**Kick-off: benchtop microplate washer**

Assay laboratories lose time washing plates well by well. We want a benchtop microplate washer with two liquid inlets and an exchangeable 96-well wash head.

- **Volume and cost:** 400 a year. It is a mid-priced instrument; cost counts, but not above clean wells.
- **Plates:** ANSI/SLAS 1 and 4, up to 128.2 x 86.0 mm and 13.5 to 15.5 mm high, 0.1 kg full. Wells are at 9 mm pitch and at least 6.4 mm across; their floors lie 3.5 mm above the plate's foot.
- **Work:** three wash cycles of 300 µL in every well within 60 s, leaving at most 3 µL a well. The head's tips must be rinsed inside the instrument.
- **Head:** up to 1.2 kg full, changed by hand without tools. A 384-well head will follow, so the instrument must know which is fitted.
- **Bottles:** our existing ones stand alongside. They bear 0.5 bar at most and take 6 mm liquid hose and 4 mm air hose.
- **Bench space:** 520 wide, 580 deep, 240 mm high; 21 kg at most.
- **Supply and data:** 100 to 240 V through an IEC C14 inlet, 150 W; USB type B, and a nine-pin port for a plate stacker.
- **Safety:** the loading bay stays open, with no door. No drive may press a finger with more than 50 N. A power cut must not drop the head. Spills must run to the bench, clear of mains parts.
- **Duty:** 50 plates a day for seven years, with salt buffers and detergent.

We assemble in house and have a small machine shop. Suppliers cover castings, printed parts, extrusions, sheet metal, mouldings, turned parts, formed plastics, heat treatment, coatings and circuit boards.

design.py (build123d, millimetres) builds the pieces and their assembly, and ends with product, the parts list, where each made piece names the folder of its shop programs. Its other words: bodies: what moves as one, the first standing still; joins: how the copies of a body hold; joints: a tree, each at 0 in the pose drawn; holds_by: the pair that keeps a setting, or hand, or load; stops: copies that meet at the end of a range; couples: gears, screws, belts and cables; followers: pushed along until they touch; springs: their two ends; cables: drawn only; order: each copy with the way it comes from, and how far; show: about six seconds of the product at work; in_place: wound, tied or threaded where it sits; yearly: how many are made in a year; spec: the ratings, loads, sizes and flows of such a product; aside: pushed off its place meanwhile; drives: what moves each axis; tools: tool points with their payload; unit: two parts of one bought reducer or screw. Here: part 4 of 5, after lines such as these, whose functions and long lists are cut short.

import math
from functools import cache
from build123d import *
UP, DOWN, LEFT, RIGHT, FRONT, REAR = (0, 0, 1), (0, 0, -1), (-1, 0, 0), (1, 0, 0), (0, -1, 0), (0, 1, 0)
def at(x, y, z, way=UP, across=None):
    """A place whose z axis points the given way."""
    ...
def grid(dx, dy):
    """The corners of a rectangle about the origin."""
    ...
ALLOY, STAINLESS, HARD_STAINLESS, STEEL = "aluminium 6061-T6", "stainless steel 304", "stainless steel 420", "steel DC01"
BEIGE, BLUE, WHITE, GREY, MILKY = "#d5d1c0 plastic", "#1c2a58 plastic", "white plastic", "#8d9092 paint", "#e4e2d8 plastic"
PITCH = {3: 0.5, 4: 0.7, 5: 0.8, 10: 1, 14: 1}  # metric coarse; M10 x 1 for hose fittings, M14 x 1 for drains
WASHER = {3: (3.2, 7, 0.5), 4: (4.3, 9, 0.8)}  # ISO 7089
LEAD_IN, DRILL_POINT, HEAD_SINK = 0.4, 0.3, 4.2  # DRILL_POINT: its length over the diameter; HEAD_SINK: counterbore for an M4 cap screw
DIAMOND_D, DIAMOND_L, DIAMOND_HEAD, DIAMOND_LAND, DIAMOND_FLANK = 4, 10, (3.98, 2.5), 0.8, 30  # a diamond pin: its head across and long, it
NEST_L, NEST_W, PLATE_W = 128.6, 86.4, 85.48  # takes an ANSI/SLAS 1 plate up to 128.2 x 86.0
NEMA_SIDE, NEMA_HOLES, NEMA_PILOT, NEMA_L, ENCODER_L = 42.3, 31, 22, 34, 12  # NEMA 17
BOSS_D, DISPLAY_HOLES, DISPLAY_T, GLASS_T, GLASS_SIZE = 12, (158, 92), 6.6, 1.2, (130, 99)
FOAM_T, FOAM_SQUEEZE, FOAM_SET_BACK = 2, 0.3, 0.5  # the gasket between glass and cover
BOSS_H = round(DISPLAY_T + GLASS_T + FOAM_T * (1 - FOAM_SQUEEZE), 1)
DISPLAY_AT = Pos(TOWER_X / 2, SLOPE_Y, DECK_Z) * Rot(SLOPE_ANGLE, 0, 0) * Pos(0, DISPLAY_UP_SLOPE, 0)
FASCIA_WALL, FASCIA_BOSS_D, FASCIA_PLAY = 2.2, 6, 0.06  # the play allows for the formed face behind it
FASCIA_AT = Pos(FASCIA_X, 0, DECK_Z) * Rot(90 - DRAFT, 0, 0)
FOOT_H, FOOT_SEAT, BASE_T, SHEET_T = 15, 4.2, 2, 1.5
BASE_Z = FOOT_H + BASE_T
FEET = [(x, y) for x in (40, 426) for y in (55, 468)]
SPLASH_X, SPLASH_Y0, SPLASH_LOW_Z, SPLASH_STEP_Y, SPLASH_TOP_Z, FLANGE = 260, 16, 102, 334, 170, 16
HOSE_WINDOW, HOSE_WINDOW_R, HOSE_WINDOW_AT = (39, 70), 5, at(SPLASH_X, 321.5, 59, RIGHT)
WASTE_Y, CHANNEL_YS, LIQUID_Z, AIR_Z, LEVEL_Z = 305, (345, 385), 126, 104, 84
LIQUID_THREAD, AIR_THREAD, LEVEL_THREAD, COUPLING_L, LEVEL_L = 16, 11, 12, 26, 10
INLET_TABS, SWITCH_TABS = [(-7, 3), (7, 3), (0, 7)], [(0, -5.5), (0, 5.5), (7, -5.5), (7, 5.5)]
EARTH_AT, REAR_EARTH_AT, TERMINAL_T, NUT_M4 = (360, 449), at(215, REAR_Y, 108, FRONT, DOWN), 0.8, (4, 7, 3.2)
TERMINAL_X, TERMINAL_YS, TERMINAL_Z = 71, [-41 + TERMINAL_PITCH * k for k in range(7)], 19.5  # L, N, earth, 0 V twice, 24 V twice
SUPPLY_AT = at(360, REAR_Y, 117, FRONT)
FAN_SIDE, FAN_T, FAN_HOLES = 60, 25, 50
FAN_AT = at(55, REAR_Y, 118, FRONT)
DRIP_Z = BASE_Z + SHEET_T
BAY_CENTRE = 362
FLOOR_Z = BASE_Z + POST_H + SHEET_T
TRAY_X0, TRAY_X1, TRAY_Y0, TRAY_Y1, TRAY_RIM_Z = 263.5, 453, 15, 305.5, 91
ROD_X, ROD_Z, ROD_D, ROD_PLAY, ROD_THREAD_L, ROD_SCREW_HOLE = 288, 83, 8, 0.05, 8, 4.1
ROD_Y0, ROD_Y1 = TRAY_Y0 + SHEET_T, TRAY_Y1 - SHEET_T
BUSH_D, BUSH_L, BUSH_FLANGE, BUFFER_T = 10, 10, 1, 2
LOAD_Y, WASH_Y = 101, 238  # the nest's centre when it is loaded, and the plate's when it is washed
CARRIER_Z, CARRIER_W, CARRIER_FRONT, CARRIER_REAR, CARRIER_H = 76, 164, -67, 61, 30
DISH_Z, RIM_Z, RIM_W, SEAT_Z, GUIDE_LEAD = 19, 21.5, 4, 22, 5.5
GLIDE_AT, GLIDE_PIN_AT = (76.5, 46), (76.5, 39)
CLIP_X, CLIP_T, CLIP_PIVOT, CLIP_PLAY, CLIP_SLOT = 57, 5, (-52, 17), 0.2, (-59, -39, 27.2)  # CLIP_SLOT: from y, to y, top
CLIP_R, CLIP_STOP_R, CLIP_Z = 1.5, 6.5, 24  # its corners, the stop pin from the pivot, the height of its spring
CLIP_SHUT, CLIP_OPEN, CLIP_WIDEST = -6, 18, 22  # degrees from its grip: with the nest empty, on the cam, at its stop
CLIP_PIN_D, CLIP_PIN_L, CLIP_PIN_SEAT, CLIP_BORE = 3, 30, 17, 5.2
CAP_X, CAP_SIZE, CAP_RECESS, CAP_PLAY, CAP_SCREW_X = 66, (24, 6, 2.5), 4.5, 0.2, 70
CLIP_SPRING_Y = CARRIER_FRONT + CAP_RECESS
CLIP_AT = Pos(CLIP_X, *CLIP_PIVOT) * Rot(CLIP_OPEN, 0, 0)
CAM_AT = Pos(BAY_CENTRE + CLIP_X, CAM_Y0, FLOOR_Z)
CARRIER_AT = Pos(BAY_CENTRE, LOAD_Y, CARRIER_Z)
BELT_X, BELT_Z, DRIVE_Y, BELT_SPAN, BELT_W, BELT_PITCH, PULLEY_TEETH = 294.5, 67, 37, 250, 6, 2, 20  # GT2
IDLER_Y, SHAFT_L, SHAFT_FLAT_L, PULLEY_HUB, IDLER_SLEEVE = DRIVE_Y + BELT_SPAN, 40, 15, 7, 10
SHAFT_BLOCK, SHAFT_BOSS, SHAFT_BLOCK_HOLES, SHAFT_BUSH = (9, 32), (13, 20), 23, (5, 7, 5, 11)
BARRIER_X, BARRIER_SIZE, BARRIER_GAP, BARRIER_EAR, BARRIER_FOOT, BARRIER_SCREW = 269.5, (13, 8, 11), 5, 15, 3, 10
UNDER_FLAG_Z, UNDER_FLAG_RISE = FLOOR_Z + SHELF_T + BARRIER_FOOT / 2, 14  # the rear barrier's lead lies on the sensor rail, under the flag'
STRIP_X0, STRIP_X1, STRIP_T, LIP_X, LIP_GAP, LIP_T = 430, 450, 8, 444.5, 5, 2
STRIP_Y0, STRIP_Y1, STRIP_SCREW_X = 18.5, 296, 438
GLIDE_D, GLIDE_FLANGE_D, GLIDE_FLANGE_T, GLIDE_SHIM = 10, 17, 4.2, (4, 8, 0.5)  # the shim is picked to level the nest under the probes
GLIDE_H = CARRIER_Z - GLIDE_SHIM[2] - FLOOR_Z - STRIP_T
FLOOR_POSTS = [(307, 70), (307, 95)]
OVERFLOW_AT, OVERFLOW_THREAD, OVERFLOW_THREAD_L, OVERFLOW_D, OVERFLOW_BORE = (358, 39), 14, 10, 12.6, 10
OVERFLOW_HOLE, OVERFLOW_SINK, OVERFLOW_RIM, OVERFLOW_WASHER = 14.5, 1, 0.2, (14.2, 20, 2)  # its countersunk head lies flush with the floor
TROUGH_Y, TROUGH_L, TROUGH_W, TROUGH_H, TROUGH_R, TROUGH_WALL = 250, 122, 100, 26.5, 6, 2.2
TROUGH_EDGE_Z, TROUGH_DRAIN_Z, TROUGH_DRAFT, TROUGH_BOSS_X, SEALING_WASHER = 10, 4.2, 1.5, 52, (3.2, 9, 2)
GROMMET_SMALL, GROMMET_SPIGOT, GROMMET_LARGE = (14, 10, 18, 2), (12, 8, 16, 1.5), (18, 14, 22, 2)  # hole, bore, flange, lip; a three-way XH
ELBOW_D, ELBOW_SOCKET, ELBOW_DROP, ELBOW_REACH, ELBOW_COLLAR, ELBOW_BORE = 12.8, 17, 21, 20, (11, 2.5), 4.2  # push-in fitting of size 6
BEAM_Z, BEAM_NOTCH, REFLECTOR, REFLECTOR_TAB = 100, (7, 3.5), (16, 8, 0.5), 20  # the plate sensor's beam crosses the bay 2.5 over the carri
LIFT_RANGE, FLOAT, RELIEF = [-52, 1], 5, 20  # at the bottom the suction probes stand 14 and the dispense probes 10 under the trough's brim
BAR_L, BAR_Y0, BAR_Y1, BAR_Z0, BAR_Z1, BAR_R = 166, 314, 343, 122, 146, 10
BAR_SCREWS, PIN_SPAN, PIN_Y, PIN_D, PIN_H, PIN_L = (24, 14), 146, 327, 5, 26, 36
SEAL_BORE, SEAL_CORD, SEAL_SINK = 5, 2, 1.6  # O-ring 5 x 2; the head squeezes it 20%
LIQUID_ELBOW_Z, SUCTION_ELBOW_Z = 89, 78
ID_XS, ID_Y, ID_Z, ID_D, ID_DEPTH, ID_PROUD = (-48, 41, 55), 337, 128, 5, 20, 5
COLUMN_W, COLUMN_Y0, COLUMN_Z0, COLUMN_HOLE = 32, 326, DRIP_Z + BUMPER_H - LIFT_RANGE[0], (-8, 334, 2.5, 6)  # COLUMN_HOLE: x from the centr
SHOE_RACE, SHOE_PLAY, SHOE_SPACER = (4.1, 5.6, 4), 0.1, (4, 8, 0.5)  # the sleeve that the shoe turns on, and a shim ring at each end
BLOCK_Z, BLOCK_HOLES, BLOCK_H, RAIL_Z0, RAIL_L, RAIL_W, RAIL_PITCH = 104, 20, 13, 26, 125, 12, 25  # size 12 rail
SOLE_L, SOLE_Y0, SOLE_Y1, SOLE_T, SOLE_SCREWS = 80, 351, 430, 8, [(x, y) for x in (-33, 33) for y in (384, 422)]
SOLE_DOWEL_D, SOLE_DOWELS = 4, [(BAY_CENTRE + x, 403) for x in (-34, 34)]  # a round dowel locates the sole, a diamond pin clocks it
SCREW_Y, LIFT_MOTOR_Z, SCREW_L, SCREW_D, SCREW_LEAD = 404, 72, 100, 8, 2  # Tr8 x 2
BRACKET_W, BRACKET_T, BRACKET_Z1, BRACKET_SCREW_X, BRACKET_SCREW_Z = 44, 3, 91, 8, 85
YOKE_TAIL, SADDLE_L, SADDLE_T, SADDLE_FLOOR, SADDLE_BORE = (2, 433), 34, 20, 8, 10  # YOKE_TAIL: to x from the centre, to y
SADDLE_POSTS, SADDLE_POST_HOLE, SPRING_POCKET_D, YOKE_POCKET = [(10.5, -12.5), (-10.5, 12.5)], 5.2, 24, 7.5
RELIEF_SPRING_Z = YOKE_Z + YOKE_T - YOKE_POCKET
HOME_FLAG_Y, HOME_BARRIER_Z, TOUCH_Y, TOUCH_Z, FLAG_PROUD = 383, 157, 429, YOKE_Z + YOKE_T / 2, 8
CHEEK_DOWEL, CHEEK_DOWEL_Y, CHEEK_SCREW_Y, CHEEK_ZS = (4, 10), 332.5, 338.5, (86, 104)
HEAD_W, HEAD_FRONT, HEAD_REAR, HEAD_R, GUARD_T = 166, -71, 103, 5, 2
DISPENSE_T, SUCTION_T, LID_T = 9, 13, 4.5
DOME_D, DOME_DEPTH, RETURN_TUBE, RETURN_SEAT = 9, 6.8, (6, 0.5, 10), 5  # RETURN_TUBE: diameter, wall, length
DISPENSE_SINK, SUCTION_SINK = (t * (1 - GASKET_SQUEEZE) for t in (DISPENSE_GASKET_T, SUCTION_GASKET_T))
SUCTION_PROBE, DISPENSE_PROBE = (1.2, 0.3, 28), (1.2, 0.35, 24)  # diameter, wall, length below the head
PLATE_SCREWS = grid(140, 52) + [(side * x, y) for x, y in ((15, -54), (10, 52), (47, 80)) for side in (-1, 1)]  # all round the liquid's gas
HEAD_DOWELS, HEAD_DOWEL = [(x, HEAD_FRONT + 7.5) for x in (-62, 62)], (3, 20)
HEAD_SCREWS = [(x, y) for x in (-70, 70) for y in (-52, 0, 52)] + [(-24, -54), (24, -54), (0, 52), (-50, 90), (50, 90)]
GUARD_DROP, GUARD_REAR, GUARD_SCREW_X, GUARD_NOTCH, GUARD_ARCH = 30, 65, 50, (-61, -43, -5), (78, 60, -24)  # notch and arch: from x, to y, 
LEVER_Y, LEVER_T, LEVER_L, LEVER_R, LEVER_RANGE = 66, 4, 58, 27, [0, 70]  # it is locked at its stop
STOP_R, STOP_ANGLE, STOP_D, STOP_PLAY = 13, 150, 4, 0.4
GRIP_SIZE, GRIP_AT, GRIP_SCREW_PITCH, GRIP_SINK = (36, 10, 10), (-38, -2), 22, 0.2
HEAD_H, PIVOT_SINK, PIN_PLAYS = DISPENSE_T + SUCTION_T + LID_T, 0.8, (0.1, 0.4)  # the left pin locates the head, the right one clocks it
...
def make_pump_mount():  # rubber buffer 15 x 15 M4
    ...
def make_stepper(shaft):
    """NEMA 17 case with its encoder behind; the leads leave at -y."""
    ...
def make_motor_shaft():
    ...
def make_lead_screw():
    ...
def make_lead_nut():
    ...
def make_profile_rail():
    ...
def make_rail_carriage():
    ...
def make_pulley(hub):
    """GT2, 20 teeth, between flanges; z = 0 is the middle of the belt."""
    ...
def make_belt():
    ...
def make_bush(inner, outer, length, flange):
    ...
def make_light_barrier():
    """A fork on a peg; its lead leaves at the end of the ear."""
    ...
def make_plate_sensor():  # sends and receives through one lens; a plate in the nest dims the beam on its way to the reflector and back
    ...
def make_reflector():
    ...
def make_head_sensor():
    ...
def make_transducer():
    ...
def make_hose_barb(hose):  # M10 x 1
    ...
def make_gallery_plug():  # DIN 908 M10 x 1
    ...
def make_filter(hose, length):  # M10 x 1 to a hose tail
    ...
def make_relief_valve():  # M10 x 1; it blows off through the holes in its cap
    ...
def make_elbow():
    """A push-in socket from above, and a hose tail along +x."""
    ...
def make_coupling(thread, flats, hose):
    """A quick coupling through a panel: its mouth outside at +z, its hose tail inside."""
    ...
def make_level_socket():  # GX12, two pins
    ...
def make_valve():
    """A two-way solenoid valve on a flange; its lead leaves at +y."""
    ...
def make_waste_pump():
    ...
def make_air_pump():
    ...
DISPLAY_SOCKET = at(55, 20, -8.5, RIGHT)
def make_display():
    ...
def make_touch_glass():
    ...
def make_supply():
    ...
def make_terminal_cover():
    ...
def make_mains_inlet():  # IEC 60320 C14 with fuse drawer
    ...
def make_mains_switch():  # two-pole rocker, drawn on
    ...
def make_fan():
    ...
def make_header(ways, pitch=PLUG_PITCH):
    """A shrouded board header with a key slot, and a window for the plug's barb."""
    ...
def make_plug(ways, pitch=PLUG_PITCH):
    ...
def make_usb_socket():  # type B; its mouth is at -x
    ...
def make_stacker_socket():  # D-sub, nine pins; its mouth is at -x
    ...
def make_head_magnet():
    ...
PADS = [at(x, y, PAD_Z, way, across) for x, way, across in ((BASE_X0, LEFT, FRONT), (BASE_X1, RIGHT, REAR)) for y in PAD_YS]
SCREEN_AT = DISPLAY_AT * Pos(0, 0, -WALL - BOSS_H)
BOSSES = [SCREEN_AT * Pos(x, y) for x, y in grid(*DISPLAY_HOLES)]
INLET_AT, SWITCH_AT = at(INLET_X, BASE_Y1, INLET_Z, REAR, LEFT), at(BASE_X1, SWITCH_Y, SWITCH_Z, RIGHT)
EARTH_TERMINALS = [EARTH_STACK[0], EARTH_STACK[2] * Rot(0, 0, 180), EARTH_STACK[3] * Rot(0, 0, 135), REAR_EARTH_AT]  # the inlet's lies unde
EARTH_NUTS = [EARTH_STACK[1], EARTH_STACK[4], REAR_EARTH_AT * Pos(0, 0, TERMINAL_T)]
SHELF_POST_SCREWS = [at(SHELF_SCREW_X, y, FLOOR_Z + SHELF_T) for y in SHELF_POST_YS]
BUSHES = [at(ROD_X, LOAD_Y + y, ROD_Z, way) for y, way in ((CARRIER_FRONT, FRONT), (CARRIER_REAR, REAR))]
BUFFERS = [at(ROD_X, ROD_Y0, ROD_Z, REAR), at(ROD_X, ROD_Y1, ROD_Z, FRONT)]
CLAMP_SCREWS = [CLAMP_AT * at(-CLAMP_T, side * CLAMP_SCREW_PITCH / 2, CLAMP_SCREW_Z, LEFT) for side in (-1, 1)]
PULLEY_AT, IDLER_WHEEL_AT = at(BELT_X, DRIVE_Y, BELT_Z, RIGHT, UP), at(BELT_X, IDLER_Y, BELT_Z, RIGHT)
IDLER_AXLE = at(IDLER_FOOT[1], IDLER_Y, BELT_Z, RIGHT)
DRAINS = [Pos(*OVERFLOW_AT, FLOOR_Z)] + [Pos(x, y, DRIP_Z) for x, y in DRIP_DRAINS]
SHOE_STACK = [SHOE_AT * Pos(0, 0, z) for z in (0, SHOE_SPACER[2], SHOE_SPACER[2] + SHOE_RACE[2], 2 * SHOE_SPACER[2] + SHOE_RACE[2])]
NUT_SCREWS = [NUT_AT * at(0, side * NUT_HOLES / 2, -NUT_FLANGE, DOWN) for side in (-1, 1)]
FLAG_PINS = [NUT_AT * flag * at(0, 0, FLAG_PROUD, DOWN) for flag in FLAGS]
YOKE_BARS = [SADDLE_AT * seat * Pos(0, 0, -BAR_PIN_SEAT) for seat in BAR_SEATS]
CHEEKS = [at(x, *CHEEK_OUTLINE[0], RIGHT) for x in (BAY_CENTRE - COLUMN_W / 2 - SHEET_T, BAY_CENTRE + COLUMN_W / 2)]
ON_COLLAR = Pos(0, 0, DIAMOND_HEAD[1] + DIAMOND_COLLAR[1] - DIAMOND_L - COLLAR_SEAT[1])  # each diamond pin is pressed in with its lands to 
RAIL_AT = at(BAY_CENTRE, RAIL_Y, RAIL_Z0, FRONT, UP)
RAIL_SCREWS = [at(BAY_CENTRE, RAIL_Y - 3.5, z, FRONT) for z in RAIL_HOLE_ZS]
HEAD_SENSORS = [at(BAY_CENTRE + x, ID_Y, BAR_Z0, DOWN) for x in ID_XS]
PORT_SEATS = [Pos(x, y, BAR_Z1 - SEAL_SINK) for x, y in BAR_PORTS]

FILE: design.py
PUMP_NUTS = behind(PUMP_MOUNTS, BASE_T) + [mount * Pos(0, 0, MOUNT_H + PUMP_FOOT) for mount in PUMP_MOUNTS]
LIQUID_BARBS = [LIQUID_AT * port for port in (LIQUID_OUTLET, *LIQUID_FEEDS)]  # the strainer to the head, inlet A, inlet B
VACUUM_BARBS = [VACUUM_AT * at(x, BLOCK_W / 2, GALLERY_Z, REAR) for x in VACUUM_PORTS] + [VACUUM_AT * GALLERY_END]  # suction twice, prime, trough, pump
AIR_BARBS = [AIR_AT * Pos(x, GALLERY_Y, BLOCK_T) for x in AIR_TAPS[::2]]
TRANSDUCER_AT = AIR_AT * Pos(AIR_TAPS[1], GALLERY_Y, BLOCK_T)
VALVE_BOLTS = [valve * Pos(x, y, VALVE_FLANGE) for valve in VALVES for x, y in VALVE_SCREWS]
SOCKET_AT = {name: BOARD_AT * Pos(x, y, BOARD_T) for name, (kind, x, y) in SOCKETS.items()}
SOCKETS_OF = {kind: [SOCKET_AT[name] for name in SOCKETS if SOCKETS[name][0] == kind] for kind in CONNECTORS}
POWER_AT = BOARD_AT * Pos(*POWER_XY, BOARD_T)
USB_AT, DSUB_AT = BOARD_AT * Pos(-BOARD_L / 2 - 3.5, USB_Y, BOARD_T), BOARD_AT * Pos(-BOARD_L / 2 - 7, DSUB_Y, BOARD_T)
LEVER_AT = HEAD_AT * Pos(0, LEVER_Y, HEAD_H)
GUARD_SCREWS = [HEAD_AT * at(side * GUARD_SCREW_X, HEAD_FRONT - GUARD_T, DISPENSE_T / 2, FRONT) for side in (-1, 1)]
HEAD_SET_SCREWS = [HEAD_AT * screw for screw in DOWEL_SCREWS]
BEHIND_PANEL, TURNED_OVER = at(0, 0, -SHEET_T, DOWN), at(0, 0, 0, DOWN)

if __name__ == "__main__":
    pad, boss, foot, post, mount = make_cover_pad(), make_display_boss(), make_foot(), make_floor_post(), make_pump_mount()
    barrier, cheek, seal, elbow, stud, plug = make_light_barrier(), make_lift_cheek(), make_port_seal(), make_elbow(), make_earth_stud(), make_gallery_plug()
    liquid_tube, suction_tube, head_sensor, set_screw, valve = make_liquid_tube(), make_suction_tube(), make_head_sensor(), make_set_screw(8), make_valve()
    terminal, level_socket, suction_probe, dispense_probe = make_ring_terminal(), make_level_socket(), make_suction_probe(), make_dispense_probe()
    locator, tray_drain, diamond_pin = make_locating_post(), make_tray_drain(), make_diamond_pin(DIAMOND_D, DIAMOND_L)
    assembly = Compound(children=[
        Pos() * make_base_pan(),  # Base pan-1
        *[place * make_clinch_nut(4) for place in BASE_NUTS],  # Base nut
        *[place * make_clinch_nut(3) for place in INLET_NUTS],  # Inlet nut
        *[Pos(x, y, FOOT_H) * foot for x, y in FEET],  # Foot
        *[place * make_button_screw(4, 8) for place in FOOT_SCREWS],  # Foot screw
        INLET_AT * make_mains_inlet(),  # Mains inlet-1
        *[place * make_flat_screw(3, 8) for place in INLET_SCREWS],  # Inlet screw
        SWITCH_AT * make_mains_switch(),  # Mains switch-1
        *[place * stud for place in (Pos(*EARTH_AT, FOOT_H), REAR_EARTH_AT * Pos(0, 0, -SHEET_T))],  # Earth stud
        *[place * terminal for place in EARTH_TERMINALS],  # Earth terminal
        *[place * make_nut(*NUT_M4) for place in EARTH_NUTS],  # Earth nut
        SPLASH_AT * make_splash_wall(),  # Splash wall-1
        *[place * make_clinch_nut(3) for place in WALL_NUTS],  # Wall nut
        HOSE_WINDOW_AT * make_edge_trim(),  # Edge trim-1
        *[place * make_button_screw(4, 6) for place in SPLASH_SCREWS],  # Wall screw
        *[place * make_grommet(*GROMMET_SMALL) for place in SMALL_GROMMETS],  # Small grommet
        *[place * make_grommet(*GROMMET_LARGE) for place in LARGE_GROMMETS],  # Large grommet
        PLATE_SENSOR_AT * make_plate_sensor(),  # Plate sensor-1
        *[place * make_button_screw(3, 8) for place in PLATE_SENSOR_SCREWS],  # Plate sensor screw
        SHIELD_AT * make_tower_shield(),  # Tower shield-1
        *[place * make_button_screw(3, 5) for place in SHIELD_SCREWS],  # Shield screw
        *[place * make_clinch_nut(3) for place in SHIELD_NUTS],  # Shield nut
        *[place * make_button_screw(3, 6) for place in SHIELD_LEG_SCREWS],  # Shield leg screw
        BOX_AT * make_mains_box(),  # Mains box-1
        *[place * make_button_screw(3, 5) for place in BOX_SCREWS],  # Mains box screw
        *[place * make_button_screw(4, 6) for place in BOX_FOOT_SCREWS],  # Mains box foot screw
        SCREEN_WALL_AT * make_board_shield(),  # Board shield-1
        *[place * make_button_screw(4, 6) for place in SCREEN_WALL_SCREWS],  # Board shield screw
        DRIP_AT * make_drip_tray(),  # Drip tray-1
        *[place * tray_drain for place in DRAINS[1:]],  # Tray drain
        REAR_AT * make_rear_panel(),  # Rear panel-1
        *[place * make_clinch_nut(3) for place in REAR_NUTS],  # Rear panel nut
        *[place * make_button_screw(3, 6) for place in REAR_SCREWS],  # Rear panel screw
        *[place * make_button_screw(3, 5) for place in BRACE_SCREWS],  # Brace screw
        SUPPLY_AT * make_supply(),  # Power supply-1
        SUPPLY_AT * make_terminal_cover(),  # Terminal cover-1
        *[place * TURNED_OVER * make_ring(*WASHER[3]) for place in SUPPLY_SCREWS],  # Supply washer
        *[place * make_button_screw(3, 5) for place in SUPPLY_SCREWS],  # Supply screw
        FAN_AT * make_fan(),  # Fan-1
        *[place * make_button_screw(4, 30) for place in FAN_SCREWS],  # Fan screw
        *[FAN_AT * Pos(x, y, FAN_T) * make_nut(*NUT_M4) for x, y in grid(FAN_HOLES, FAN_HOLES)],  # Fan nut
        PORT_AT * make_port_panel(),  # Port panel-1
        *[place * make_clinch_nut(3) for place in PORT_NUTS],  # Port panel nut
        *[place * make_button_screw(3, 6) for place in PORT_SCREWS],  # Port panel screw
        *[place * make_coupling(LIQUID_THREAD, 19, HOSE) for place in LIQUID_COUPLINGS[:2]],  # Liquid coupling
        LIQUID_COUPLINGS[2] * make_coupling(LIQUID_THREAD, 19, HOSE),  # Waste coupling-1
        *[place * BEHIND_PANEL * make_nut(LIQUID_THREAD, 19, 4) for place in LIQUID_COUPLINGS],  # Liquid coupling nut
        *[place * make_coupling(AIR_THREAD, 14, AIR_HOSE) for place in AIR_COUPLINGS],  # Air coupling
        *[place * BEHIND_PANEL * make_nut(AIR_THREAD, 14, 3) for place in AIR_COUPLINGS],  # Air coupling nut
        *[place * level_socket for place in LEVEL_SOCKETS],  # Level socket
        *[place * BEHIND_PANEL * make_nut(LEVEL_THREAD, 14, 2) for place in LEVEL_SOCKETS],  # Level socket nut

        *[place * make_ring(3, 4.2, BOARD_STANDOFF) for place in BOARD_STANDOFFS],  # Board standoff
        BOARD_AT * make_main_board(),  # Main board-1
        *[BOARD_AT * Pos(x, y, BOARD_T) * make_button_screw(3, 6) for x, y in BOARD_HOLES],  # Board screw
        *[place * make_header(2) for place in SOCKETS_OF["Two-way"]],  # Two-way header
        *[place * make_plug(2) for place in SOCKETS_OF["Two-way"]],  # Two-way plug
        *[place * make_header(3) for place in SOCKETS_OF["Three-way"]],  # Three-way header
        *[place * make_plug(3) for place in SOCKETS_OF["Three-way"]],  # Three-way plug
        *[place * make_header(4) for place in SOCKETS_OF["Four-way"]],  # Four-way header
        *[place * make_plug(4) for place in SOCKETS_OF["Four-way"]],  # Four-way plug
        *[place * make_header(2, SMALL_PITCH) for place in SOCKETS_OF["Level"]],  # Level header
        *[place * make_plug(2, SMALL_PITCH) for place in SOCKETS_OF["Level"]],  # Level plug
        *[place * make_header(4, SMALL_PITCH) for place in SOCKETS_OF["Motor"]],  # Motor header
        *[place * make_plug(4, SMALL_PITCH) for place in SOCKETS_OF["Motor"]],  # Motor plug
        POWER_AT * make_header(2, POWER_PITCH),  # Power header-1
        POWER_AT * make_plug(2, POWER_PITCH),  # Power plug-1
        USB_AT * make_usb_socket(),  # USB socket-1
        DSUB_AT * make_stacker_socket(),  # Stacker socket-1

        LIQUID_AT * make_liquid_manifold(),  # Liquid manifold-1
        VACUUM_AT * make_vacuum_manifold(),  # Vacuum manifold-1
        AIR_AT * make_air_manifold(),  # Air manifold-1
        *[place * TURNED_OVER * make_ring(*WASHER[4]) for place in MANIFOLD_SCREWS],  # Manifold washer
        *[place * make_cap_screw(4, 35) for place in MANIFOLD_SCREWS],  # Manifold screw
        *[place * valve for place in VALVES[:-1]],  # Valve
        VALVES[-1] * valve,  # Vent valve-1
        AIR_AT * RELIEF_PORT * make_relief_valve(),  # Relief valve-1
        *[place * make_cap_screw(3, 20) for place in VALVE_BOLTS],  # Valve screw
        *[place * make_hose_barb(HOSE) for place in LIQUID_BARBS[1:] + VACUUM_BARBS],  # Hose barb
        LIQUID_BARBS[0] * make_filter(HOSE, STRAINER_L),  # Liquid strainer-1
        *[place * make_hose_barb(AIR_HOSE) for place in AIR_BARBS],  # Air barb
        *[place * plug for place in (LIQUID_AT * LINK_END, VACUUM_AT * TWIN_END)],  # Gallery plug
        AIR_AT * GALLERY_END * make_filter(AIR_HOSE, FILTER_L),  # Air filter-1
        TRANSDUCER_AT * make_transducer(),  # Pressure transducer-1
        *[place * mount for place in PUMP_MOUNTS],  # Pump mount
        WASTE_PUMP_AT * make_waste_pump(),  # Waste pump-1
        AIR_PUMP_AT * make_air_pump(),  # Air pump-1
        *[place * make_lock_nut() for place in PUMP_NUTS],  # Pump nut

        *[Pos(x, y, BASE_Z) * post for x, y in POSTS],  # Floor post
        *[at(x, y, FOOT_H, DOWN) * make_button_screw(4, 8) for x, y in POSTS],  # Post screw
        *[Pos(x, y, BASE_Z) * locator for x, y in LOCATORS],  # Locating post
        *[at(x, y, FOOT_H, DOWN) * make_ring(*WASHER[4]) for x, y in LOCATORS],  # Locating post washer
        *[at(x, y, FOOT_H - WASHER[4][2], DOWN) * make_button_screw(4, 8) for x, y in LOCATORS],  # Locating post screw
        TRAY_AT * make_bay_floor(),  # Bay floor-1
        *[place * make_clinch_nut(3) for place in FLOOR_NUTS],  # Floor nut
        at(TRAY_X1 - SHEET_T, WASH_Y, SPLASH_LOW_Z - REFLECTOR[1] / 2, LEFT) * make_reflector(),  # Reflector-1
        *[Pos(x, y, FLOOR_Z) * make_button_screw(4, 8) for x, y in STRIP_POSTS + FLOOR_POSTS],  # Floor screw
        DRAINS[0] * make_overflow_drain(),  # Overflow drain-1
        DRAINS[0] * BEHIND_PANEL * make_ring(*OVERFLOW_WASHER),  # Overflow washer-1
        *[place * BEHIND_PANEL * Pos(0, 0, under) * make_nut(OVERFLOW_THREAD, 17, 4) for place, under in zip(DRAINS, (OVERFLOW_WASHER[2], BASE_T, BASE_T))],  # Overflow nut
        Pos(BAY_CENTRE, TROUGH_Y, FLOOR_Z - SHEET_T) * make_grommet(*GROMMET_SPIGOT),  # Trough grommet-1
        Pos(BAY_CENTRE, TROUGH_Y, FLOOR_Z) * make_trough(),  # Trough-1

        *[place * TURNED_OVER * make_ring(*SEALING_WASHER) for place in TROUGH_SCREWS + STRIP_SCREWS + CAM_SCREWS],  # Sealing washer
        *[place * make_tapping_screw(9.5) for place in TROUGH_SCREWS],  # Trough screw
        DRAIN_ELBOW * elbow,  # Drain elbow-1
        Pos(STRIP_X0, STRIP_Y0, FLOOR_Z) * make_glide_rail(),  # Glide rail-1
        *[place * make_tapping_screw(9.5) for place in STRIP_SCREWS],  # Glide rail screw
        CAM_AT * make_clip_cam(),  # Clip cam-1
        *[place * make_button_screw(3, 10) for place in CAM_SCREWS],  # Clip cam screw
        SHELF_AT * make_sensor_rail(),  # Sensor rail-1
        *[place * make_flat_screw(4, 20) for place in SHELF_POST_SCREWS],  # Sensor rail bolt
        *[place * make_flat_screw(3, 16) for place in SHELF_SCREWS],  # Sensor rail screw
        *[place * barrier for place in BARRIERS],  # Light barrier
        *[place * make_button_screw(3, 8) for place in BARRIER_SCREWS[:3]],  # Barrier screw
        SHAFT_BLOCK_AT * make_shaft_block(),  # Shaft block-1
        SHAFT_BLOCK_AT * at(SHAFT_BLOCK[0] / 2, 0, BELT_Z - FLOOR_Z, RIGHT) * make_bush(*SHAFT_BUSH),  # Shaft bush-1
        *[place * make_button_screw(3, 10) for place in SHAFT_BLOCK_SCREWS],  # Shaft block screw
        CARRIER_MOTOR_AT * make_motor_plate(),  # Motor plate-1
        *[place * TURNED_OVER * make_ring(*WASHER[3]) for place in MOTOR_PLATE_SCREWS],  # Motor plate washer
        *[place * make_button_screw(3, 6) for place in MOTOR_PLATE_SCREWS],  # Motor plate screw
        CARRIER_MOTOR_AT * make_stepper(5),  # Carrier motor-1
        CARRIER_MOTOR_AT * make_motor_shaft(),  # Carrier motor shaft-1
        *[place * make_button_screw(3, 6) for place in CARRIER_MOTOR_SCREWS],  # Carrier motor screw
        PULLEY_AT * make_pulley(PULLEY_HUB),  # Drive pulley-1
        PULLEY_AT * at(8, 0, -4.5 - PULLEY_HUB / 2, RIGHT) * make_set_screw(6),  # Pulley screw-1
        IDLER_AT * make_idler_block(),  # Idler block-1
        *[place * make_button_screw(3, 10) for place in IDLER_SCREWS],  # Idler block screw
        IDLER_AXLE * make_ring(3.1, 5, IDLER_SLEEVE),  # Idler sleeve-1
        IDLER_WHEEL_AT * make_pulley(0),  # Idler pulley-1
        IDLER_AXLE * Pos(0, 0, IDLER_SLEEVE) * make_button_screw(3, 16),  # Idler screw-1
        at(BELT_X, DRIVE_Y, BELT_Z, RIGHT) * make_belt(),  # Belt-1
        at(ROD_X, ROD_Y0, ROD_Z, REAR) * make_guide_rod(),  # Guide rod-1
        *[place * make_button_screw(4, 8) for place in ROD_SCREWS],  # Rod screw
        *[place * make_ring(ROD_D - 0.5, 12, BUFFER_T) for place in BUFFERS],  # Buffer
        CARRIER_AT * make_carrier(),  # Carrier-1
        *[place * make_bush(ROD_D, BUSH_D, BUSH_L, 15) for place in BUSHES],  # Bush
        CARRIER_AT * Pos(*GLIDE_AT, -GLIDE_SHIM[2] - GLIDE_H) * make_glide_foot(),  # Glide foot-1
        CARRIER_AT * at(*GLIDE_AT, 0, DOWN) * make_ring(*GLIDE_SHIM),  # Glide shim-1
        CARRIER_AT * Pos(*GLIDE_AT, CARRIER_H - HEAD_SINK) * make_cap_screw(4, 35),  # Glide foot screw-1
        CLAMP_AT * make_belt_clamp(),  # Belt clamp-1
        *[place * make_cap_screw(3, 8) for place in CLAMP_SCREWS],  # Belt clamp screw
        CARRIER_AT * CLIP_AT * make_plate_clip(),  # Plate clip-1
        *[CARRIER_AT * place * Pos(0, 0, -CLIP_PIN_L - 1) * make_dowel(CLIP_PIN_D, CLIP_PIN_L) for place in CLIP_PINS],  # Clip pin
        CARRIER_AT * at(CLIP_X, CLIP_SPRING_Y, CLIP_Z, REAR) * make_clip_spring(),  # Clip spring-1
        CARRIER_AT * at(CAP_X, CLIP_SPRING_Y, CLIP_Z, FRONT) * make_clip_cap(),  # Clip cap-1
        CARRIER_AT * at(CAP_SCREW_X, CLIP_SPRING_Y - CAP_SIZE[2], CLIP_Z, FRONT) * make_button_screw(3, 8),  # Clip cap screw-1

        SOLE_AT * make_lift_sole(),  # Lift sole-1
        *[place * make_cap_screw(4, 12) for place in SOLE_SCREW_PLACES],  # Sole screw
        Pos(*SOLE_DOWELS[0], FOOT_H) * make_dowel(SOLE_DOWEL_D, BASE_T + SOLE_T),  # Sole dowel-1
        SOLE_DIAMOND_AT * ON_COLLAR * diamond_pin,  # Sole diamond pin-1
        UPRIGHT_AT * make_lift_upright(),  # Lift upright-1
        *[place * make_flat_screw(5, 16) for place in UPRIGHT_SCREW_PLACES],  # Upright screw
        TOP_STOP * Pos(0, 0, -10) * make_dowel(STOP_D, 20),  # Top stop-1
        at(BAY_CENTRE, (COLUMN_Y0 + BAR_Y1) / 2, DRIP_Z, DOWN) * make_lift_bumper(),  # Lift bumper-1
        RAIL_AT * make_profile_rail(),  # Lift rail-1
        *[place * make_cap_screw(3, 10) for place in RAIL_SCREWS],  # Rail screw
        RAIL_AT * Pos(BLOCK_Z - RAIL_Z0, 0, 0) * make_rail_carriage(),  # Rail carriage-1
        BRACKET_AT * make_motor_bracket(),  # Motor bracket-1
        *[place * Pos(0, 0, BRACKET_T) * make_button_screw(4, 10) for place in BRACKET_SCREWS],  # Bracket screw
        LIFT_MOTOR_AT * make_stepper(SCREW_D),  # Lift motor-1
        LIFT_MOTOR_AT * make_lead_screw(),  # Lead screw-1
        *[place * make_cap_screw(3, 6) for place in LIFT_MOTOR_SCREWS],  # Lift motor screw
        NUT_AT * make_lead_nut(),  # Lead nut-1
        NUT_AT * make_lift_yoke(),  # Lift yoke-1
        *[place * make_cap_screw(3, 8) for place in NUT_SCREWS],  # Nut screw
        *[place * make_dowel(2.5, 16) for place in FLAG_PINS],  # Flag pin
        Pos(BAY_CENTRE, SCREW_Y, RELIEF_SPRING_Z) * make_relief_spring(),  # Relief spring-1
        SADDLE_AT * make_yoke_saddle(),  # Yoke saddle-1
        *[SADDLE_AT * Pos(x, y, SADDLE_T) * make_shoulder_screw(RELIEF + SADDLE_T) for x, y in SADDLE_POSTS],  # Saddle post
        *[place * make_dowel(4, 12) for place in YOKE_BARS],  # Yoke bar
        COLUMN_AT * make_lift_column(),  # Lift column-1
        *[place * Pos(0, 0, -4) * make_cap_screw(3, 16) for place in BLOCK_SCREW_PLACES],  # Column screw
        *[place * Pos(0, 0, SHEET_T + 1 - CHEEK_DOWEL[1]) * make_dowel(*CHEEK_DOWEL) for place in CHEEK_DOWELS[::2]],  # Cheek dowel
        *[place * Rot(0, 0, 90) * ON_COLLAR * diamond_pin for place in CHEEK_DOWELS[1::2]],  # Cheek diamond pin
        *[place * cheek for place in CHEEKS],  # Lift cheek
        *[place * Pos(0, 0, SHEET_T) * make_button_screw(3, 6) for place in CHEEK_SCREWS],  # Cheek screw
        CHEEK_NUTS[0] * make_clinch_nut(3),  # Cheek nut-1
        BARRIER_SCREWS[3] * make_button_screw(3, 6),  # Touch barrier screw-1
        SHOE_STACK[1] * Pos(0, 0, SHOE_PLAY / 2) * make_lock_shoe(),  # Lock shoe-1
        SHOE_STACK[1] * make_shoe_race(),  # Shoe race-1
        *[place * make_ring(*SHOE_SPACER) for place in SHOE_STACK[::2]],  # Shoe spacer
        SHOE_STACK[3] * make_cap_screw(4, 12),  # Shoe screw-1
        BAR_AT * make_crossbar(),  # Crossbar-1
        BAR_DOWEL * Pos(0, 0, -24) * make_dowel(3, 24),  # Crossbar dowel-1
        *[place * Pos(0, 0, -HEAD_SINK) * make_cap_screw(4, 16) for place in BAR_SCREW_PLACES],  # Crossbar screw
        *[Pos(BAY_CENTRE + side * PIN_SPAN / 2, PIN_Y, BAR_Z1 + PIN_H - PIN_L) * make_dowel(PIN_D, PIN_L) for side in (-1, 1)],  # Locating pin
        *[place * liquid_tube for place in PORT_SEATS[:2]],  # Liquid tube
        *[place * suction_tube for place in PORT_SEATS[2:]],  # Suction tube
        *[place * Pos(0, 0, SEAL_CORD / 2) * seal for place in PORT_SEATS],  # Port seal
        *[place * elbow for place in ELBOWS],  # Port elbow
        *[place * head_sensor for place in HEAD_SENSORS],  # Head sensor
        *[at(BAY_CENTRE + x, ID_Y - ID_D / 2 - 8, ID_Z, FRONT) * set_screw for x in ID_XS],  # Sensor set screw

        Pos() * make_cover(),  # Cover-1
        *[place * pad for place in PADS],  # Cover pad
        *[place * make_flat_screw(4, 12) for place in COVER_SCREWS],  # Cover screw
        FASCIA_AT * Pos(0, 0, FASCIA_PLAY) * make_fascia(),  # Fascia-1
        *[place * make_tapping_screw(9.5) for place in FASCIA_SCREWS],  # Fascia screw
        DISPLAY_AT * make_display_surround(),  # Display surround-1
        *[place * boss for place in BOSSES],  # Display boss
        SCREEN_AT * make_display(),  # Display-1
        SCREEN_AT * Pos(0, 0, DISPLAY_T) * make_touch_glass(),  # Touch glass-1
        SCREEN_AT * Pos(0, 0, BOSS_H - FOAM_T) * make_display_gasket(),  # Display gasket-1
        SCREEN_AT * DISPLAY_SOCKET * make_plug(4),  # Display plug-1
        *[place * at(0, 0, -2, DOWN) * make_tapping_screw(9.5) for place in BOSSES],  # Display screw

        HEAD_AT * make_dispense_plate(),  # Dispense plate-1
        HEAD_AT * Pos(0, 0, DISPENSE_T) * make_dispense_gasket(),  # Dispense gasket-1
        HEAD_AT * Pos(0, 0, DISPENSE_T) * make_suction_plate(),  # Suction plate-1
        HEAD_AT * Pos(0, 0, DISPENSE_T + SUCTION_T - SUCTION_SINK) * make_suction_gasket(),  # Suction gasket-1
        HEAD_AT * Pos(0, 0, DISPENSE_T + SUCTION_T) * make_head_lid(),  # Head lid-1
        *[HEAD_AT * Pos(x, y, HEAD_H) * make_flat_screw(3, 25) for x, y in HEAD_SCREWS],  # Head screw
        *[HEAD_AT * Pos(x, y, DISPENSE_T + SUCTION_T) * make_flat_screw(3, 20) for x, y in PLATE_SCREWS],  # Plate screw
        *[HEAD_AT * Pos(x, y, 1) * make_dowel(*HEAD_DOWEL) for x, y in HEAD_DOWELS],  # Head dowel
        *[place * make_set_screw(6) for place in HEAD_SET_SCREWS],  # Head set screw
        HEAD_AT * Pos(*RETURN_PORT, DISPENSE_T - RETURN_SEAT) * make_return_tube(),  # Return tube-1
        *[HEAD_AT * Pos(x, y, -SUCTION_PROBE[2]) * suction_probe for x, y in WELLS],  # Suction probe
        *[HEAD_AT * Pos(x, y, -DISPENSE_PROBE[2]) * dispense_probe for x, y in DISPENSE_SPOTS],  # Dispense probe
        HEAD_AT * Pos(ID_XS[2], ID_Y - WASH_Y, 0) * make_head_magnet(),  # Head magnet-1
        HEAD_AT * make_probe_guard(),  # Probe guard-1
        *[place * make_button_screw(3, 8) for place in GUARD_SCREWS],  # Guard screw
        LEVER_AT * make_lock_lever(),  # Lock lever-1
        LEVER_AT * Pos(*GRIP_AT, LEVER_T) * make_lever_grip(),  # Lever grip-1
        *[LEVER_AT * place * make_flat_screw(3, 10) for place in GRIP_SCREWS],  # Grip screw
        LEVER_AT * STOP_AT * TURNED_OVER * make_dowel(STOP_D, 8),  # Lever stop-1
        LEVER_AT * Pos(0, 0, LEVER_T) * make_ring(5.3, 10, 0.5),  # Wave washer-1
        LEVER_AT * Pos(0, 0, 10 - LID_T - PIVOT_SINK) * make_shoulder_screw(10),  # Lever pivot-1
    ])

# ---- Hoses and leads
BEND = 3.6  # radius of a bend, in diameters
HOSE_D, AIR_HOSE_D, MAINS_D = HOSE + 3, AIR_HOSE + 2, 2.2
LANE_X = 226  # where leads run before the board


def spot(place, x=0, y=0, z=0):
    return tuple((place * Pos(x, y, z)).position)


def cable(d, finish, *corners, riding=-1):
    """Straight runs between rounded corners. The first runs, up to the corner numbered riding, move with the head mount, and the next one is a free loop."""
    points = [Vector(corner) for corner in corners]
    ways = [(b - a).normalized() for a, b in zip(points, points[1:])]
    through = [(0, points[0], ways[0])]
    for k, (before, after) in enumerate(zip(ways, ways[1:]), 1):
        reach = BEND * d * math.tan(math.radians(before.get_angle(after)) / 2)
        through += [(k, points[k] - before * reach, before), (k, points[k] + after * reach, after)]
    through.append((len(ways), points[-1], ways[-1]))
    if riding > 0:
        del through[2 * riding:2 * riding + 2]
    return {"d": d, "finish": finish, "through": [["mount" if k <= riding else "frame", [round(v, 2) for v in point], [round(v, 4) for v in way]] for k, point, way in through]}


def hose(*corners, d=HOSE_D, riding=-1):
    return cable(d, MILKY, *corners, riding=riding)


def lead(socket, d, x, *corners, riding=-1):
    """A lead that comes to its plug on the board along x."""
    end = spot(SOCKET_AT[socket], z=PLUG_H)
    return cable(d, "black rubber", *corners, (x, *end[1:]), end, riding=riding)


def valve_lead(socket, valve, reach, z):
    start, bend = (spot(valve, 0, VALVE_LEAD[0] + y, VALVE_LEAD[1]) for y in (0, reach))
    return lead(socket, 3, bend[0], start, bend, (*bend[:2], z))


def supply_wire(terminal, finish, x, *corners):
    start = spot(SUPPLY_AT, TERMINAL_X, TERMINAL_YS[terminal], TERMINAL_Z + MAINS_D / 2)
    return cable(MAINS_D, finish, start, (x, *start[1:]), (x, corners[0][1], start[2]), *corners)


def tail(place, length=FITTING_L):
    return spot(place, z=length)


ELBOW_ENDS = [spot(elbow, ELBOW_REACH) for elbow in ELBOWS]
BARRIER_ENDS = [spot(barrier, 0, -BARRIER_EAR, BARRIER_FOOT / 2) for barrier in BARRIERS]
HEAD_SENSOR_ENDS = [tail(sensor, ID_PROUD) for sensor in HEAD_SENSORS]
WASTE_IN, WASTE_OUT = (spot(WASTE_PUMP_AT, x, WASTE_PUMP_HOLES[1] / 2 + 7 + PUMP_TAIL, z) for x, z in WASTE_PUMP_PORTS)
AIR_OUT = spot(AIR_PUMP_AT, AIR_PUMP_PORTS[0][0], AIR_PUMP_HOLES[1] / 2 + 7 + PUMP_TAIL, AIR_PUMP_PORTS[0][1])
LIVE, NEUTRAL, EARTH = (spot(INLET_AT, x, y, -32) for x, y in INLET_TABS)
SWITCH_ENDS = [spot(SWITCH_AT, x, y, -20) for x, y in SWITCH_TABS]
MOTOR_LEAD, ENCODER_LEAD = (0, -NEMA_SIDE / 2, 5 - NEMA_L), (0, -NEMA_SIDE / 2, -NEMA_L - ENCODER_L / 2)

HOSES = [
    *[hose(tail(coupling, -COUPLING_L), (69.5, *tail(coupling)[1:]), (69.5, *tail(barb_at)[1:]), tail(barb_at)) for coupling, barb_at in zip(LIQUID_COUPLINGS, LIQUID_BARBS[1:])],
    hose(ELBOW_ENDS[0], (308, 321.5, LIQUID_ELBOW_Z), (265, 321.5, 62), (190, 321.5, 62), (174, 376, 28), tail(LIQUID_BARBS[0], STRAINER_L), riding=1),
    hose(ELBOW_ENDS[1], (355.5, 310.4, LIQUID_ELBOW_Z), (320, 310.4, LIQUID_ELBOW_Z), (255, 310.4, 58), (205, 296, 28), tail(VACUUM_BARBS[2]), riding=2),
    hose(ELBOW_ENDS[2], (292, 332, SUCTION_ELBOW_Z), (255, 332, 56), (205, 339, 28), tail(VACUUM_BARBS[0]), riding=1),
    hose(ELBOW_ENDS[3], (369.3, 314, SUCTION_ELBOW_Z), (335, 314, SUCTION_ELBOW_Z), (255, 315, 38), (205, 321, 28), tail(VACUUM_BARBS[1]), riding=2),
    hose(spot(DRAIN_ELBOW, ELBOW_REACH), spot(DRAIN_ELBOW, 37), (290, 255, 33), (240, 255, 33), (200, 262, 28), tail(VACUUM_BARBS[3])),
    hose(tail(VACUUM_BARBS[4]), (130, 204, 28), (130, 171, 44), WASTE_IN),
    hose(WASTE_OUT, (102, 235, 80), (102, WASTE_Y, LIQUID_Z), tail(LIQUID_COUPLINGS[2], -COUPLING_L)),
    hose(AIR_OUT, (50, 198, 44), (58, 226, 28), tail(AIR_AT * GALLERY_END, FILTER_L), d=AIR_HOSE_D),
    *[hose(tail(barb_at), (*tail(barb_at)[:2], AIR_Z), tail(coupling, -COUPLING_L), d=AIR_HOSE_D) for barb_at, coupling in zip(AIR_BARBS[::-1], AIR_COUPLINGS)],
]

MAINS_WIRES = [
    cable(MAINS_D, "brown plastic", LIVE, (LIVE[0], 449, LIVE[2]), (419, 449, LIVE[2]), (419, *SWITCH_ENDS[3][1:]), SWITCH_ENDS[3]),
    cable(MAINS_D, "blue plastic", NEUTRAL, (NEUTRAL[0], 445, NEUTRAL[2]), (414, 445, SWITCH_ENDS[2][2]), (414, *SWITCH_ENDS[2][1:]), SWITCH_ENDS[2]),
    cable(MAINS_D, "green plastic", EARTH, (EARTH[0], EARTH_AT[1], EARTH[2]), (EARTH[0], EARTH_AT[1], BASE_Z + 2.2), spot(EARTH_TERMINALS[0], 18, 0, 2.2)),
    supply_wire(0, "brown plastic", 446, (429, 452, 64), (429, *SWITCH_ENDS[1][1:]), SWITCH_ENDS[1]),
    supply_wire(1, "blue plastic", 446, (424, 449, 76), (424, 449, 50), (424, *SWITCH_ENDS[0][1:]), SWITCH_ENDS[0]),
    supply_wire(2, "green plastic", 446, (330, EARTH_AT[1], 95), spot(EARTH_TERMINALS[1], 30, 0, 2.2), spot(EARTH_TERMINALS[1], 18, 0, 2.2)),
    cable(MAINS_D, "green plastic", *[spot(EARTH_TERMINALS[2], x, 0, 2.2) for x in (18, 40)], tail(SMALL_GROMMETS[2], 30), tail(SMALL_GROMMETS[2], -25),
          *[spot(EARTH_TERMINALS[3], x, 0, 2.2) for x in (33, 18)]),
    supply_wire(3, "black plastic", 446, (305, 452, 104.5), (305, 455, 45), (222, 455, 45), (222, *spot(POWER_AT, -2)[1:]), spot(POWER_AT, -2, 0, PLUG_H)),
    supply_wire(5, "red plastic", 446, (298, 452, 123.5), (298, 455, 51), (LANE_X, 455, 51), (LANE_X, *spot(POWER_AT, 2)[1:]), spot(POWER_AT, 2, 0, PLUG_H)),
]
LEADS = [
    valve_lead("Dispense", VALVES[0], 12, 130), valve_lead("Inlet B", VALVES[2], 12, 130),
    lead("Inlet A", 3, VALVES[1].position.X, *[spot(VALVES[1], 0, VALVE_LEAD[0] + rise, VALVE_LEAD[1]) for rise in (0, 80)]),
    valve_lead("Suction", VALVES[3], 12, 140), valve_lead("Prime", VALVES[4], 20, 120), valve_lead("Trough", VALVES[5], 28, 112), valve_lead("Vent", VALVES[6], 12, 140),
    lead("Fan", 2.5, 97, spot(FAN_AT, FAN_SIDE / 2, 0, FAN_T - 2), (97, 466.5, 118)),
    lead("Level A", 2.5, 30, tail(LEVEL_SOCKETS[0], -LEVEL_L), (30, CHANNEL_YS[0], LEVEL_Z)),
    lead("Level B", 2.5, 30, tail(LEVEL_SOCKETS[1], -LEVEL_L), (30, CHANNEL_YS[1], LEVEL_Z)),
    lead("Level waste", 2.5, 30, tail(LEVEL_SOCKETS[2], -LEVEL_L), (30, WASTE_Y, LEVEL_Z), (30, 325, 104), (30, 325, 145)),
    lead("Pressure", 2.5, 58, tail(TRANSDUCER_AT, TRANSDUCER_L), (58, 365, 130)),
    lead("Display", 3, 222, *[tail(SCREEN_AT * DISPLAY_SOCKET, PLUG_H + reach) for reach in (0, 14)], (204, 190, 88), (204, 70, 88), (176, 70, 88), (176, 160, 76),
         (222, 285, 134)),  # its 560 of length let the cover be lifted off and stood beside the base before this lead is unplugged
    lead("Air pump", 3, 215, spot(AIR_PUMP_AT, 16, 33, 30), (215, 168, 62), (215, 285, 125)),
    lead("Waste pump", 3.5, 221, spot(WASTE_PUMP_AT, 28, 30, 30), (221, 120, 62), (221, 285, 116)),
    lead("Plate", 2, 228, tail(PLATE_SENSOR_AT, PLATE_SENSOR_L), tail(PLATE_SENSOR_AT, 32)),
    lead("Carrier in", 2, 231, BARRIER_ENDS[1], (BARRIER_X, SMALL_GROMMETS[1].position.Y, UNDER_FLAG_Z), (231, 220, UNDER_FLAG_Z + UNDER_FLAG_RISE), (231, 290, 104)),
    lead("Carrier out", 2, 227, BARRIER_ENDS[0], tail(SMALL_GROMMETS[0], 10), (227, 83, 73), (227, 290, 96)),
    lead("Carrier encoder", 3, 220, spot(CARRIER_MOTOR_AT, *ENCODER_LEAD), (218, 72, 67), (220, 110, 52), (220, 240, 52), (220, 295, 92)),
    lead("Carrier motor", 3.5, 225, spot(CARRIER_MOTOR_AT, *MOTOR_LEAD), (229, 68, 67), (225, 100, 52), (225, 240, 52), (225, 295, 86)),
    lead("Lift motor", 3.5, 224, spot(LIFT_MOTOR_AT, *MOTOR_LEAD), (315, SCREW_Y, 43), (285, 395, 51), (224, 395, 51)),
    lead("Lift encoder", 3, 219, spot(LIFT_MOTOR_AT, *ENCODER_LEAD), (315, SCREW_Y, 32), (285, 395, 45), (219, 395, 45)),
    lead("Lift home", 2, 230, BARRIER_ENDS[2], (*BARRIER_ENDS[2][:2], 184), (325, 375.5, 184), (325, 389, 45), (230, 389, 45)),
    lead("Touch", 2, LANE_X, BARRIER_ENDS[3], (*BARRIER_ENDS[3][:2], 178), (335, TOUCH_Y, 178), (290, 400, 150), (290, 389, 51), (LANE_X, 389, 51), riding=2),
    lead("Head 1", 2, 230, HEAD_SENSOR_ENDS[0], (314, ID_Y, 92), (300, 338, 92), (262, 338, 66), (230, 338, 64), (230, 352, 64), riding=2),
    lead("Head 2", 2, 230, HEAD_SENSOR_ENDS[1], (403, ID_Y, 104), (403, 365, 104), (395, 432, 78), (330, 432, 78), (290, 413, 57.1), (230, 413, 57.1), riding=2),
    lead("Head 3", 2, LANE_X, HEAD_SENSOR_ENDS[2], (417, ID_Y, 104), (417, 365, 104), (403, 434, 72), (330, 434, 72), (290, 413, 54.9), (LANE_X, 413, 54.9), riding=2),
]


def each(name, count, first=1):
    """The names of count copies, or of as many as a list has places."""
    return [f"{name}-{first + k}" for k in range(count if isinstance(count, int) else len(count))]


def made(folder, material, finish, **more):
    return {"folder": folder, "material": material, "finish": finish, **more}


def bought(name, material, finish, grams, *threads, **more):
    return {"bought": name, "material": material, "finish": finish, "grams": grams, **({"threads": list(threads)} if threads else {}), **more}


def thread(male, d, z0, z1, xy=(0, 0), pitch=None):
    return {"male": male, "d": d, "pitch": pitch or PITCH[d], "from": [*xy, z0], "to": [*xy, z1]}


def put(copies, way=UP, travel=40):
    return {"put": copies if isinstance(copies, list) else [copies], "from": list(way), "travel": travel}


def put_along(copies, *moves):
    return {"put": copies if isinstance(copies, list) else [copies], "path": [list(move) for move in moves]}


def put_along_axes(name, places):
    """Steps for copies that each come from the way in which its place points."""
    ways = {}
    for copy, place in zip(each(name, places), places):
        ways.setdefault(tuple(round(v) for v in Plane(place).z_dir), []).append(copy)
    return [put(copies, way) for way, copies in ways.items()]


def group(name, *steps):
    return {"group": name, "steps": [{"put": [steps[0]]}, *steps[1:]]}


STEPPER = "NEMA 17 stepper motor with encoder, 42 x 34, D shaft 5 x 40, 0.26 N m, 1.3 A"  # the long shaft is an option of its maker
SCREW_STEPPER = "lead screw stepper motor 17 x 34 with encoder, Tr8 x 2, 100 long, 1.3 A"
RAIL = "profile rail and carriage miniature 12, long, stainless, with end seals, 125 long, 3.72 kN"
IDLER = "idler pulley GT2, 20 teeth, 6 mm belt, on ball bearings, bore 3"
SCREEN = "colour touchscreen module 5.7 inch with serial controller, 5 V 3 W"
SUPPLY = "enclosed mains power supply, 100 to 240 V in, 24 V 150 W out, with terminal cover"
MOTOR_THREADS = [thread(False, 3, 0, -4.5, xy) for xy in grid(NEMA_HOLES, NEMA_HOLES)]
PORT_THREAD = thread(True, FITTING_THREAD, 0, 1 - FITTING_DEPTH)
SCREWS = {  # screws in metal are set with thread locker, which is not drawn
    "ISO7380 M3x5": ["Shield screw", "Brace screw", "Supply screw", "Mains box screw"],
    "ISO7380 M3x6": ["Rear panel screw", "Port panel screw", "Board screw", "Touch barrier screw", "Cheek screw", "Carrier motor screw", "Motor plate screw", "Shield leg screw"],
    "ISO7380 M3x8": ["Plate sensor screw", "Guard screw", "Barrier screw", "Clip cap screw"],
    "ISO7380 M3x10": ["Idler block screw", "Shaft block screw", "Clip cam screw"],
    "ISO7380 M3x16": ["Idler screw"],
    "ISO7380 M4x6": ["Wall screw", "Mains box foot screw", "Board shield screw"],
    "ISO7380 M4x8": ["Foot screw", "Floor screw", "Rod screw", "Post screw", "Locating post screw"],
    "ISO7380 M4x10": ["Bracket screw"],
    "ISO7380 M4x30": ["Fan screw"],
    "ISO4762 M3x6": ["Lift motor screw"],
    "ISO4762 M3x8": ["Belt clamp screw", "Nut screw"],
    "ISO4762 M3x10": ["Rail screw"],
    "ISO4762 M3x16": ["Column screw"],
    "ISO4762 M3x20": ["Valve screw"],
    "ISO4762 M4x12": ["Sole screw", "Shoe screw"],
    "ISO4762 M4x16": ["Crossbar screw"],
    "ISO4762 M4x35": ["Glide foot screw", "Manifold screw"],
    "ISO10642 M3x8": ["Inlet screw"],
    "ISO10642 M3x10": ["Grip screw"],
    "ISO10642 M3x16": ["Sensor rail screw"],
    "ISO10642 M3x20": ["Plate screw"],
    "ISO10642 M3x25": ["Head screw"],
    "ISO10642 M4x12": ["Cover screw"],
    "ISO10642 M4x20": ["Sensor rail bolt"],
    "ISO10642 M5x16": ["Upright screw"],
    "ISO4026 M3x6": ["Pulley screw", "Head set screw"],
    "ISO4026 M3x8": ["Sensor set screw"],
    "TAPPING 2.9x9.5": ["Fascia screw", "Display screw", "Trough screw", "Glide rail screw"],
    "ISO4032 M4": ["Earth nut", "Fan nut"],
    "ISO10511 M4": ["Pump nut"],
    "CLINCH M3": ["Inlet nut", "Wall nut", "Rear panel nut", "Port panel nut", "Floor nut", "Cheek nut", "Shield nut"],
    "CLINCH M4": ["Base nut"],
    "ISO7089 M3": ["Supply washer", "Motor plate washer"],
    "ISO7089 M4": ["Manifold washer", "Locating post washer"],
    "ISO2338 2.5x16": ["Flag pin"],
    "ISO2338 3x20": ["Head dowel"],
    "ISO2338 3x24": ["Crossbar dowel"],
    "ISO2338 3x30": ["Clip pin"],
    "ISO2338 4x8": ["Lever stop"],
    "ISO2338 4x10": ["Sole dowel", "Cheek dowel"],
    "ISO2338 4x12": ["Yoke bar"],
    "ISO2338 4x20": ["Top stop"],
    "ISO2338 5x36": ["Locating pin"],
    "STUD M4x12": ["Earth stud"],
    "STANDOFF M3x10": ["Board standoff"],
    "DIN137 M5": ["Wave washer"],
    "MAGNET 4x2": ["Head magnet"],
}
HARD_CLINCH = ["Wall nut", "Port panel nut", "Floor nut", "Cheek nut", "Shield nut", "Board standoff"]
HEADERS = [copy for kind, places in SOCKETS_OF.items() for copy in each(f"{kind} header", places)] + ["Power header-1"]
PLUGS = [copy.replace("header", "plug") for copy in HEADERS]
PORT_TUBES = each("Liquid tube", 2) + each("Suction tube", 2)
SUCTION_PROBES, DISPENSE_PROBES = each("Suction probe", WELLS), each("Dispense probe", WELLS)
INTO_SLOPE = tuple(-Plane(DISPLAY_AT).z_dir)
OFF_FRONT = tuple(Plane(FASCIA_AT).z_dir)
CLINCHED = [("Base nut", BASE_NUTS, "Base pan-1"), ("Inlet nut", INLET_NUTS, "Base pan-1"), ("Wall nut", WALL_NUTS, "Splash wall-1"), ("Floor nut", FLOOR_NUTS, "Bay floor-1"),
            ("Rear panel nut", REAR_NUTS, "Base pan-1"), ("Port panel nut", PORT_NUTS, "Port panel-1"), ("Cheek nut", CHEEK_NUTS, "Lift cheek-2"),
            ("Shield nut", SHIELD_NUTS, "Tower shield-1")]
CLIP_RANGE = [CLIP_SHUT - CLIP_OPEN, CLIP_WIDEST - CLIP_OPEN]
STROKE = WASH_Y - LOAD_Y - (NEST_W - PLATE_W) / 2  # the clip holds the plate against the rear guides
ASPIRATE = CARRIER_Z + SEAT_Z + 4 - (BAR_Z1 - SUCTION_PROBE[2])  # the probes stop 0.5 over the bottom of the wells
DRAIN_THREAD = thread(True, OVERFLOW_THREAD, -SHEET_T - OVERFLOW_RELIEF, -OVERFLOW_THREAD_L)
VALVE = "two-way solenoid valve 24 V 4 W, orifice 6, Kv 0.55, {} without power, flange with EPDM seals"

product = {
    "name": "Microplate washer",
    "yearly": 400,
    "pieces": {
        "Cover": made("cover", "ABS V0", BEIGE),
        "Cover pad": made("cover_pad", "ABS", BEIGE),
        "Display boss": made("display_boss", "ABS", BEIGE),
        "Display gasket": made("display_gasket", "foam", "black rubber"),
        "Display surround": made("display_surround", "PC", BLUE),
        "Fascia": made("fascia", "ABS", BLUE),
        "Base pan": made("base_pan", STEEL, GREY),
        "Splash wall": made("splash_wall", STAINLESS, "stainless steel"),
        "Rear panel": made("rear_panel", STEEL, GREY),
        "Port panel": made("port_panel", STAINLESS, "stainless steel"),
        "Bay floor": made("bay_floor", STAINLESS, "stainless steel"),
        "Tower shield": made("tower_shield", STAINLESS, "stainless steel"),
        "Drip tray": made("drip_tray", STAINLESS, "stainless steel"),
        "Board shield": made("board_shield", STAINLESS, "stainless steel"),
        "Mains box": made("mains_box", STEEL, "black paint"),
        "Locating post": made("locating_post", "stainless steel 303", "stainless steel"),
        "Carrier": made("carrier", ALLOY, "aluminium"),
        "Guide rod": made("guide_rod", "stainless steel 303", "stainless steel"),
        "Plate clip": made("plate_clip", "acetal (POM)", WHITE),
        "Clip spring": made("clip_spring", STAINLESS, "stainless steel"),
        "Clip cap": made("clip_cap", "acetal (POM)", "black plastic"),
        "Clip cam": made("clip_cam", ALLOY, "aluminium"),
        "Glide foot": made("glide_foot", "acetal (POM)", WHITE),
        "Glide rail": made("glide_rail", "HDPE", "#a9b39a plastic"),
        "Sensor rail": made("sensor_rail", ALLOY, "aluminium"),
        "Idler block": made("idler_block", ALLOY, "aluminium"),
        "Shaft block": made("shaft_block", ALLOY, "aluminium"),
        "Motor plate": made("motor_plate", STAINLESS, "stainless steel"),
        "Belt clamp": made("belt_clamp", "PA12", "black plastic"),
        "Trough": made("trough", "PP", WHITE),
        "Overflow drain": made("overflow_drain", "acetal (POM)", "black plastic", threads=[DRAIN_THREAD]),
        "Tray drain": made("tray_drain", "acetal (POM)", "black plastic", threads=[DRAIN_THREAD]),
        "Crossbar": made("crossbar", ALLOY, "aluminium"),
        "Liquid tube": made("liquid_tube", "PET", "#d9b79c plastic"),
        "Suction tube": made("suction_tube", "PET", MILKY),
        "Lift column": made("lift_column", ALLOY, "aluminium"),
        "Lift cheek": made("lift_cheek", STAINLESS, "stainless steel"),
        "Lift yoke": made("lift_yoke", ALLOY, "aluminium"),
        "Yoke saddle": made("yoke_saddle", ALLOY, "aluminium"),
        "Relief spring": made("relief_spring", STAINLESS, "stainless steel"),
        "Lock shoe": made("lock_shoe", HARD_STAINLESS, "stainless steel"),
        "Shoe race": made("shoe_race", HARD_STAINLESS, "stainless steel"),
        "Lift upright": made("lift_upright", ALLOY, "aluminium"),
        "Lift sole": made("lift_sole", ALLOY, "aluminium"),
        "Motor bracket": made("motor_bracket", STAINLESS, "stainless steel"),
        "Liquid manifold": made("liquid_manifold", "PET", WHITE),
        "Vacuum manifold": made("vacuum_manifold", "PET", WHITE),
        "Air manifold": made("air_manifold", "PET", WHITE),
        "Dispense plate": made("dispense_plate", "PET", WHITE),
        "Suction plate": made("suction_plate", "PET", WHITE),
        "Head lid": made("head_lid", "PET", WHITE),
        "Dispense gasket": made("dispense_gasket", "silicone", "#c4502e rubber"),  # both gaskets are 40 Shore A
        "Suction gasket": made("suction_gasket", "silicone", "#c4502e rubber"),
        "Suction probe": made("suction_probe", STAINLESS, "stainless steel"),
        "Dispense probe": made("dispense_probe", STAINLESS, "stainless steel"),
        "Return tube": made("return_tube", STAINLESS, "stainless steel"),
        "Probe guard": made("probe_guard", "PC", "clear"),
        "Lock lever": made("lock_lever", HARD_STAINLESS, "stainless steel"),
        "Lever grip": made("lever_grip", "acetal (POM)", BLUE),
        "Main board": made("main_board", "FR4", "green"),
        **{name: {"bought": size, "finish": "stainless steel", **({"material": HARD_STAINLESS} if name in HARD_CLINCH else {})} for size, names in SCREWS.items() for name in names},
        "Lift bumper": {"bought": "FOOT 10x10"},
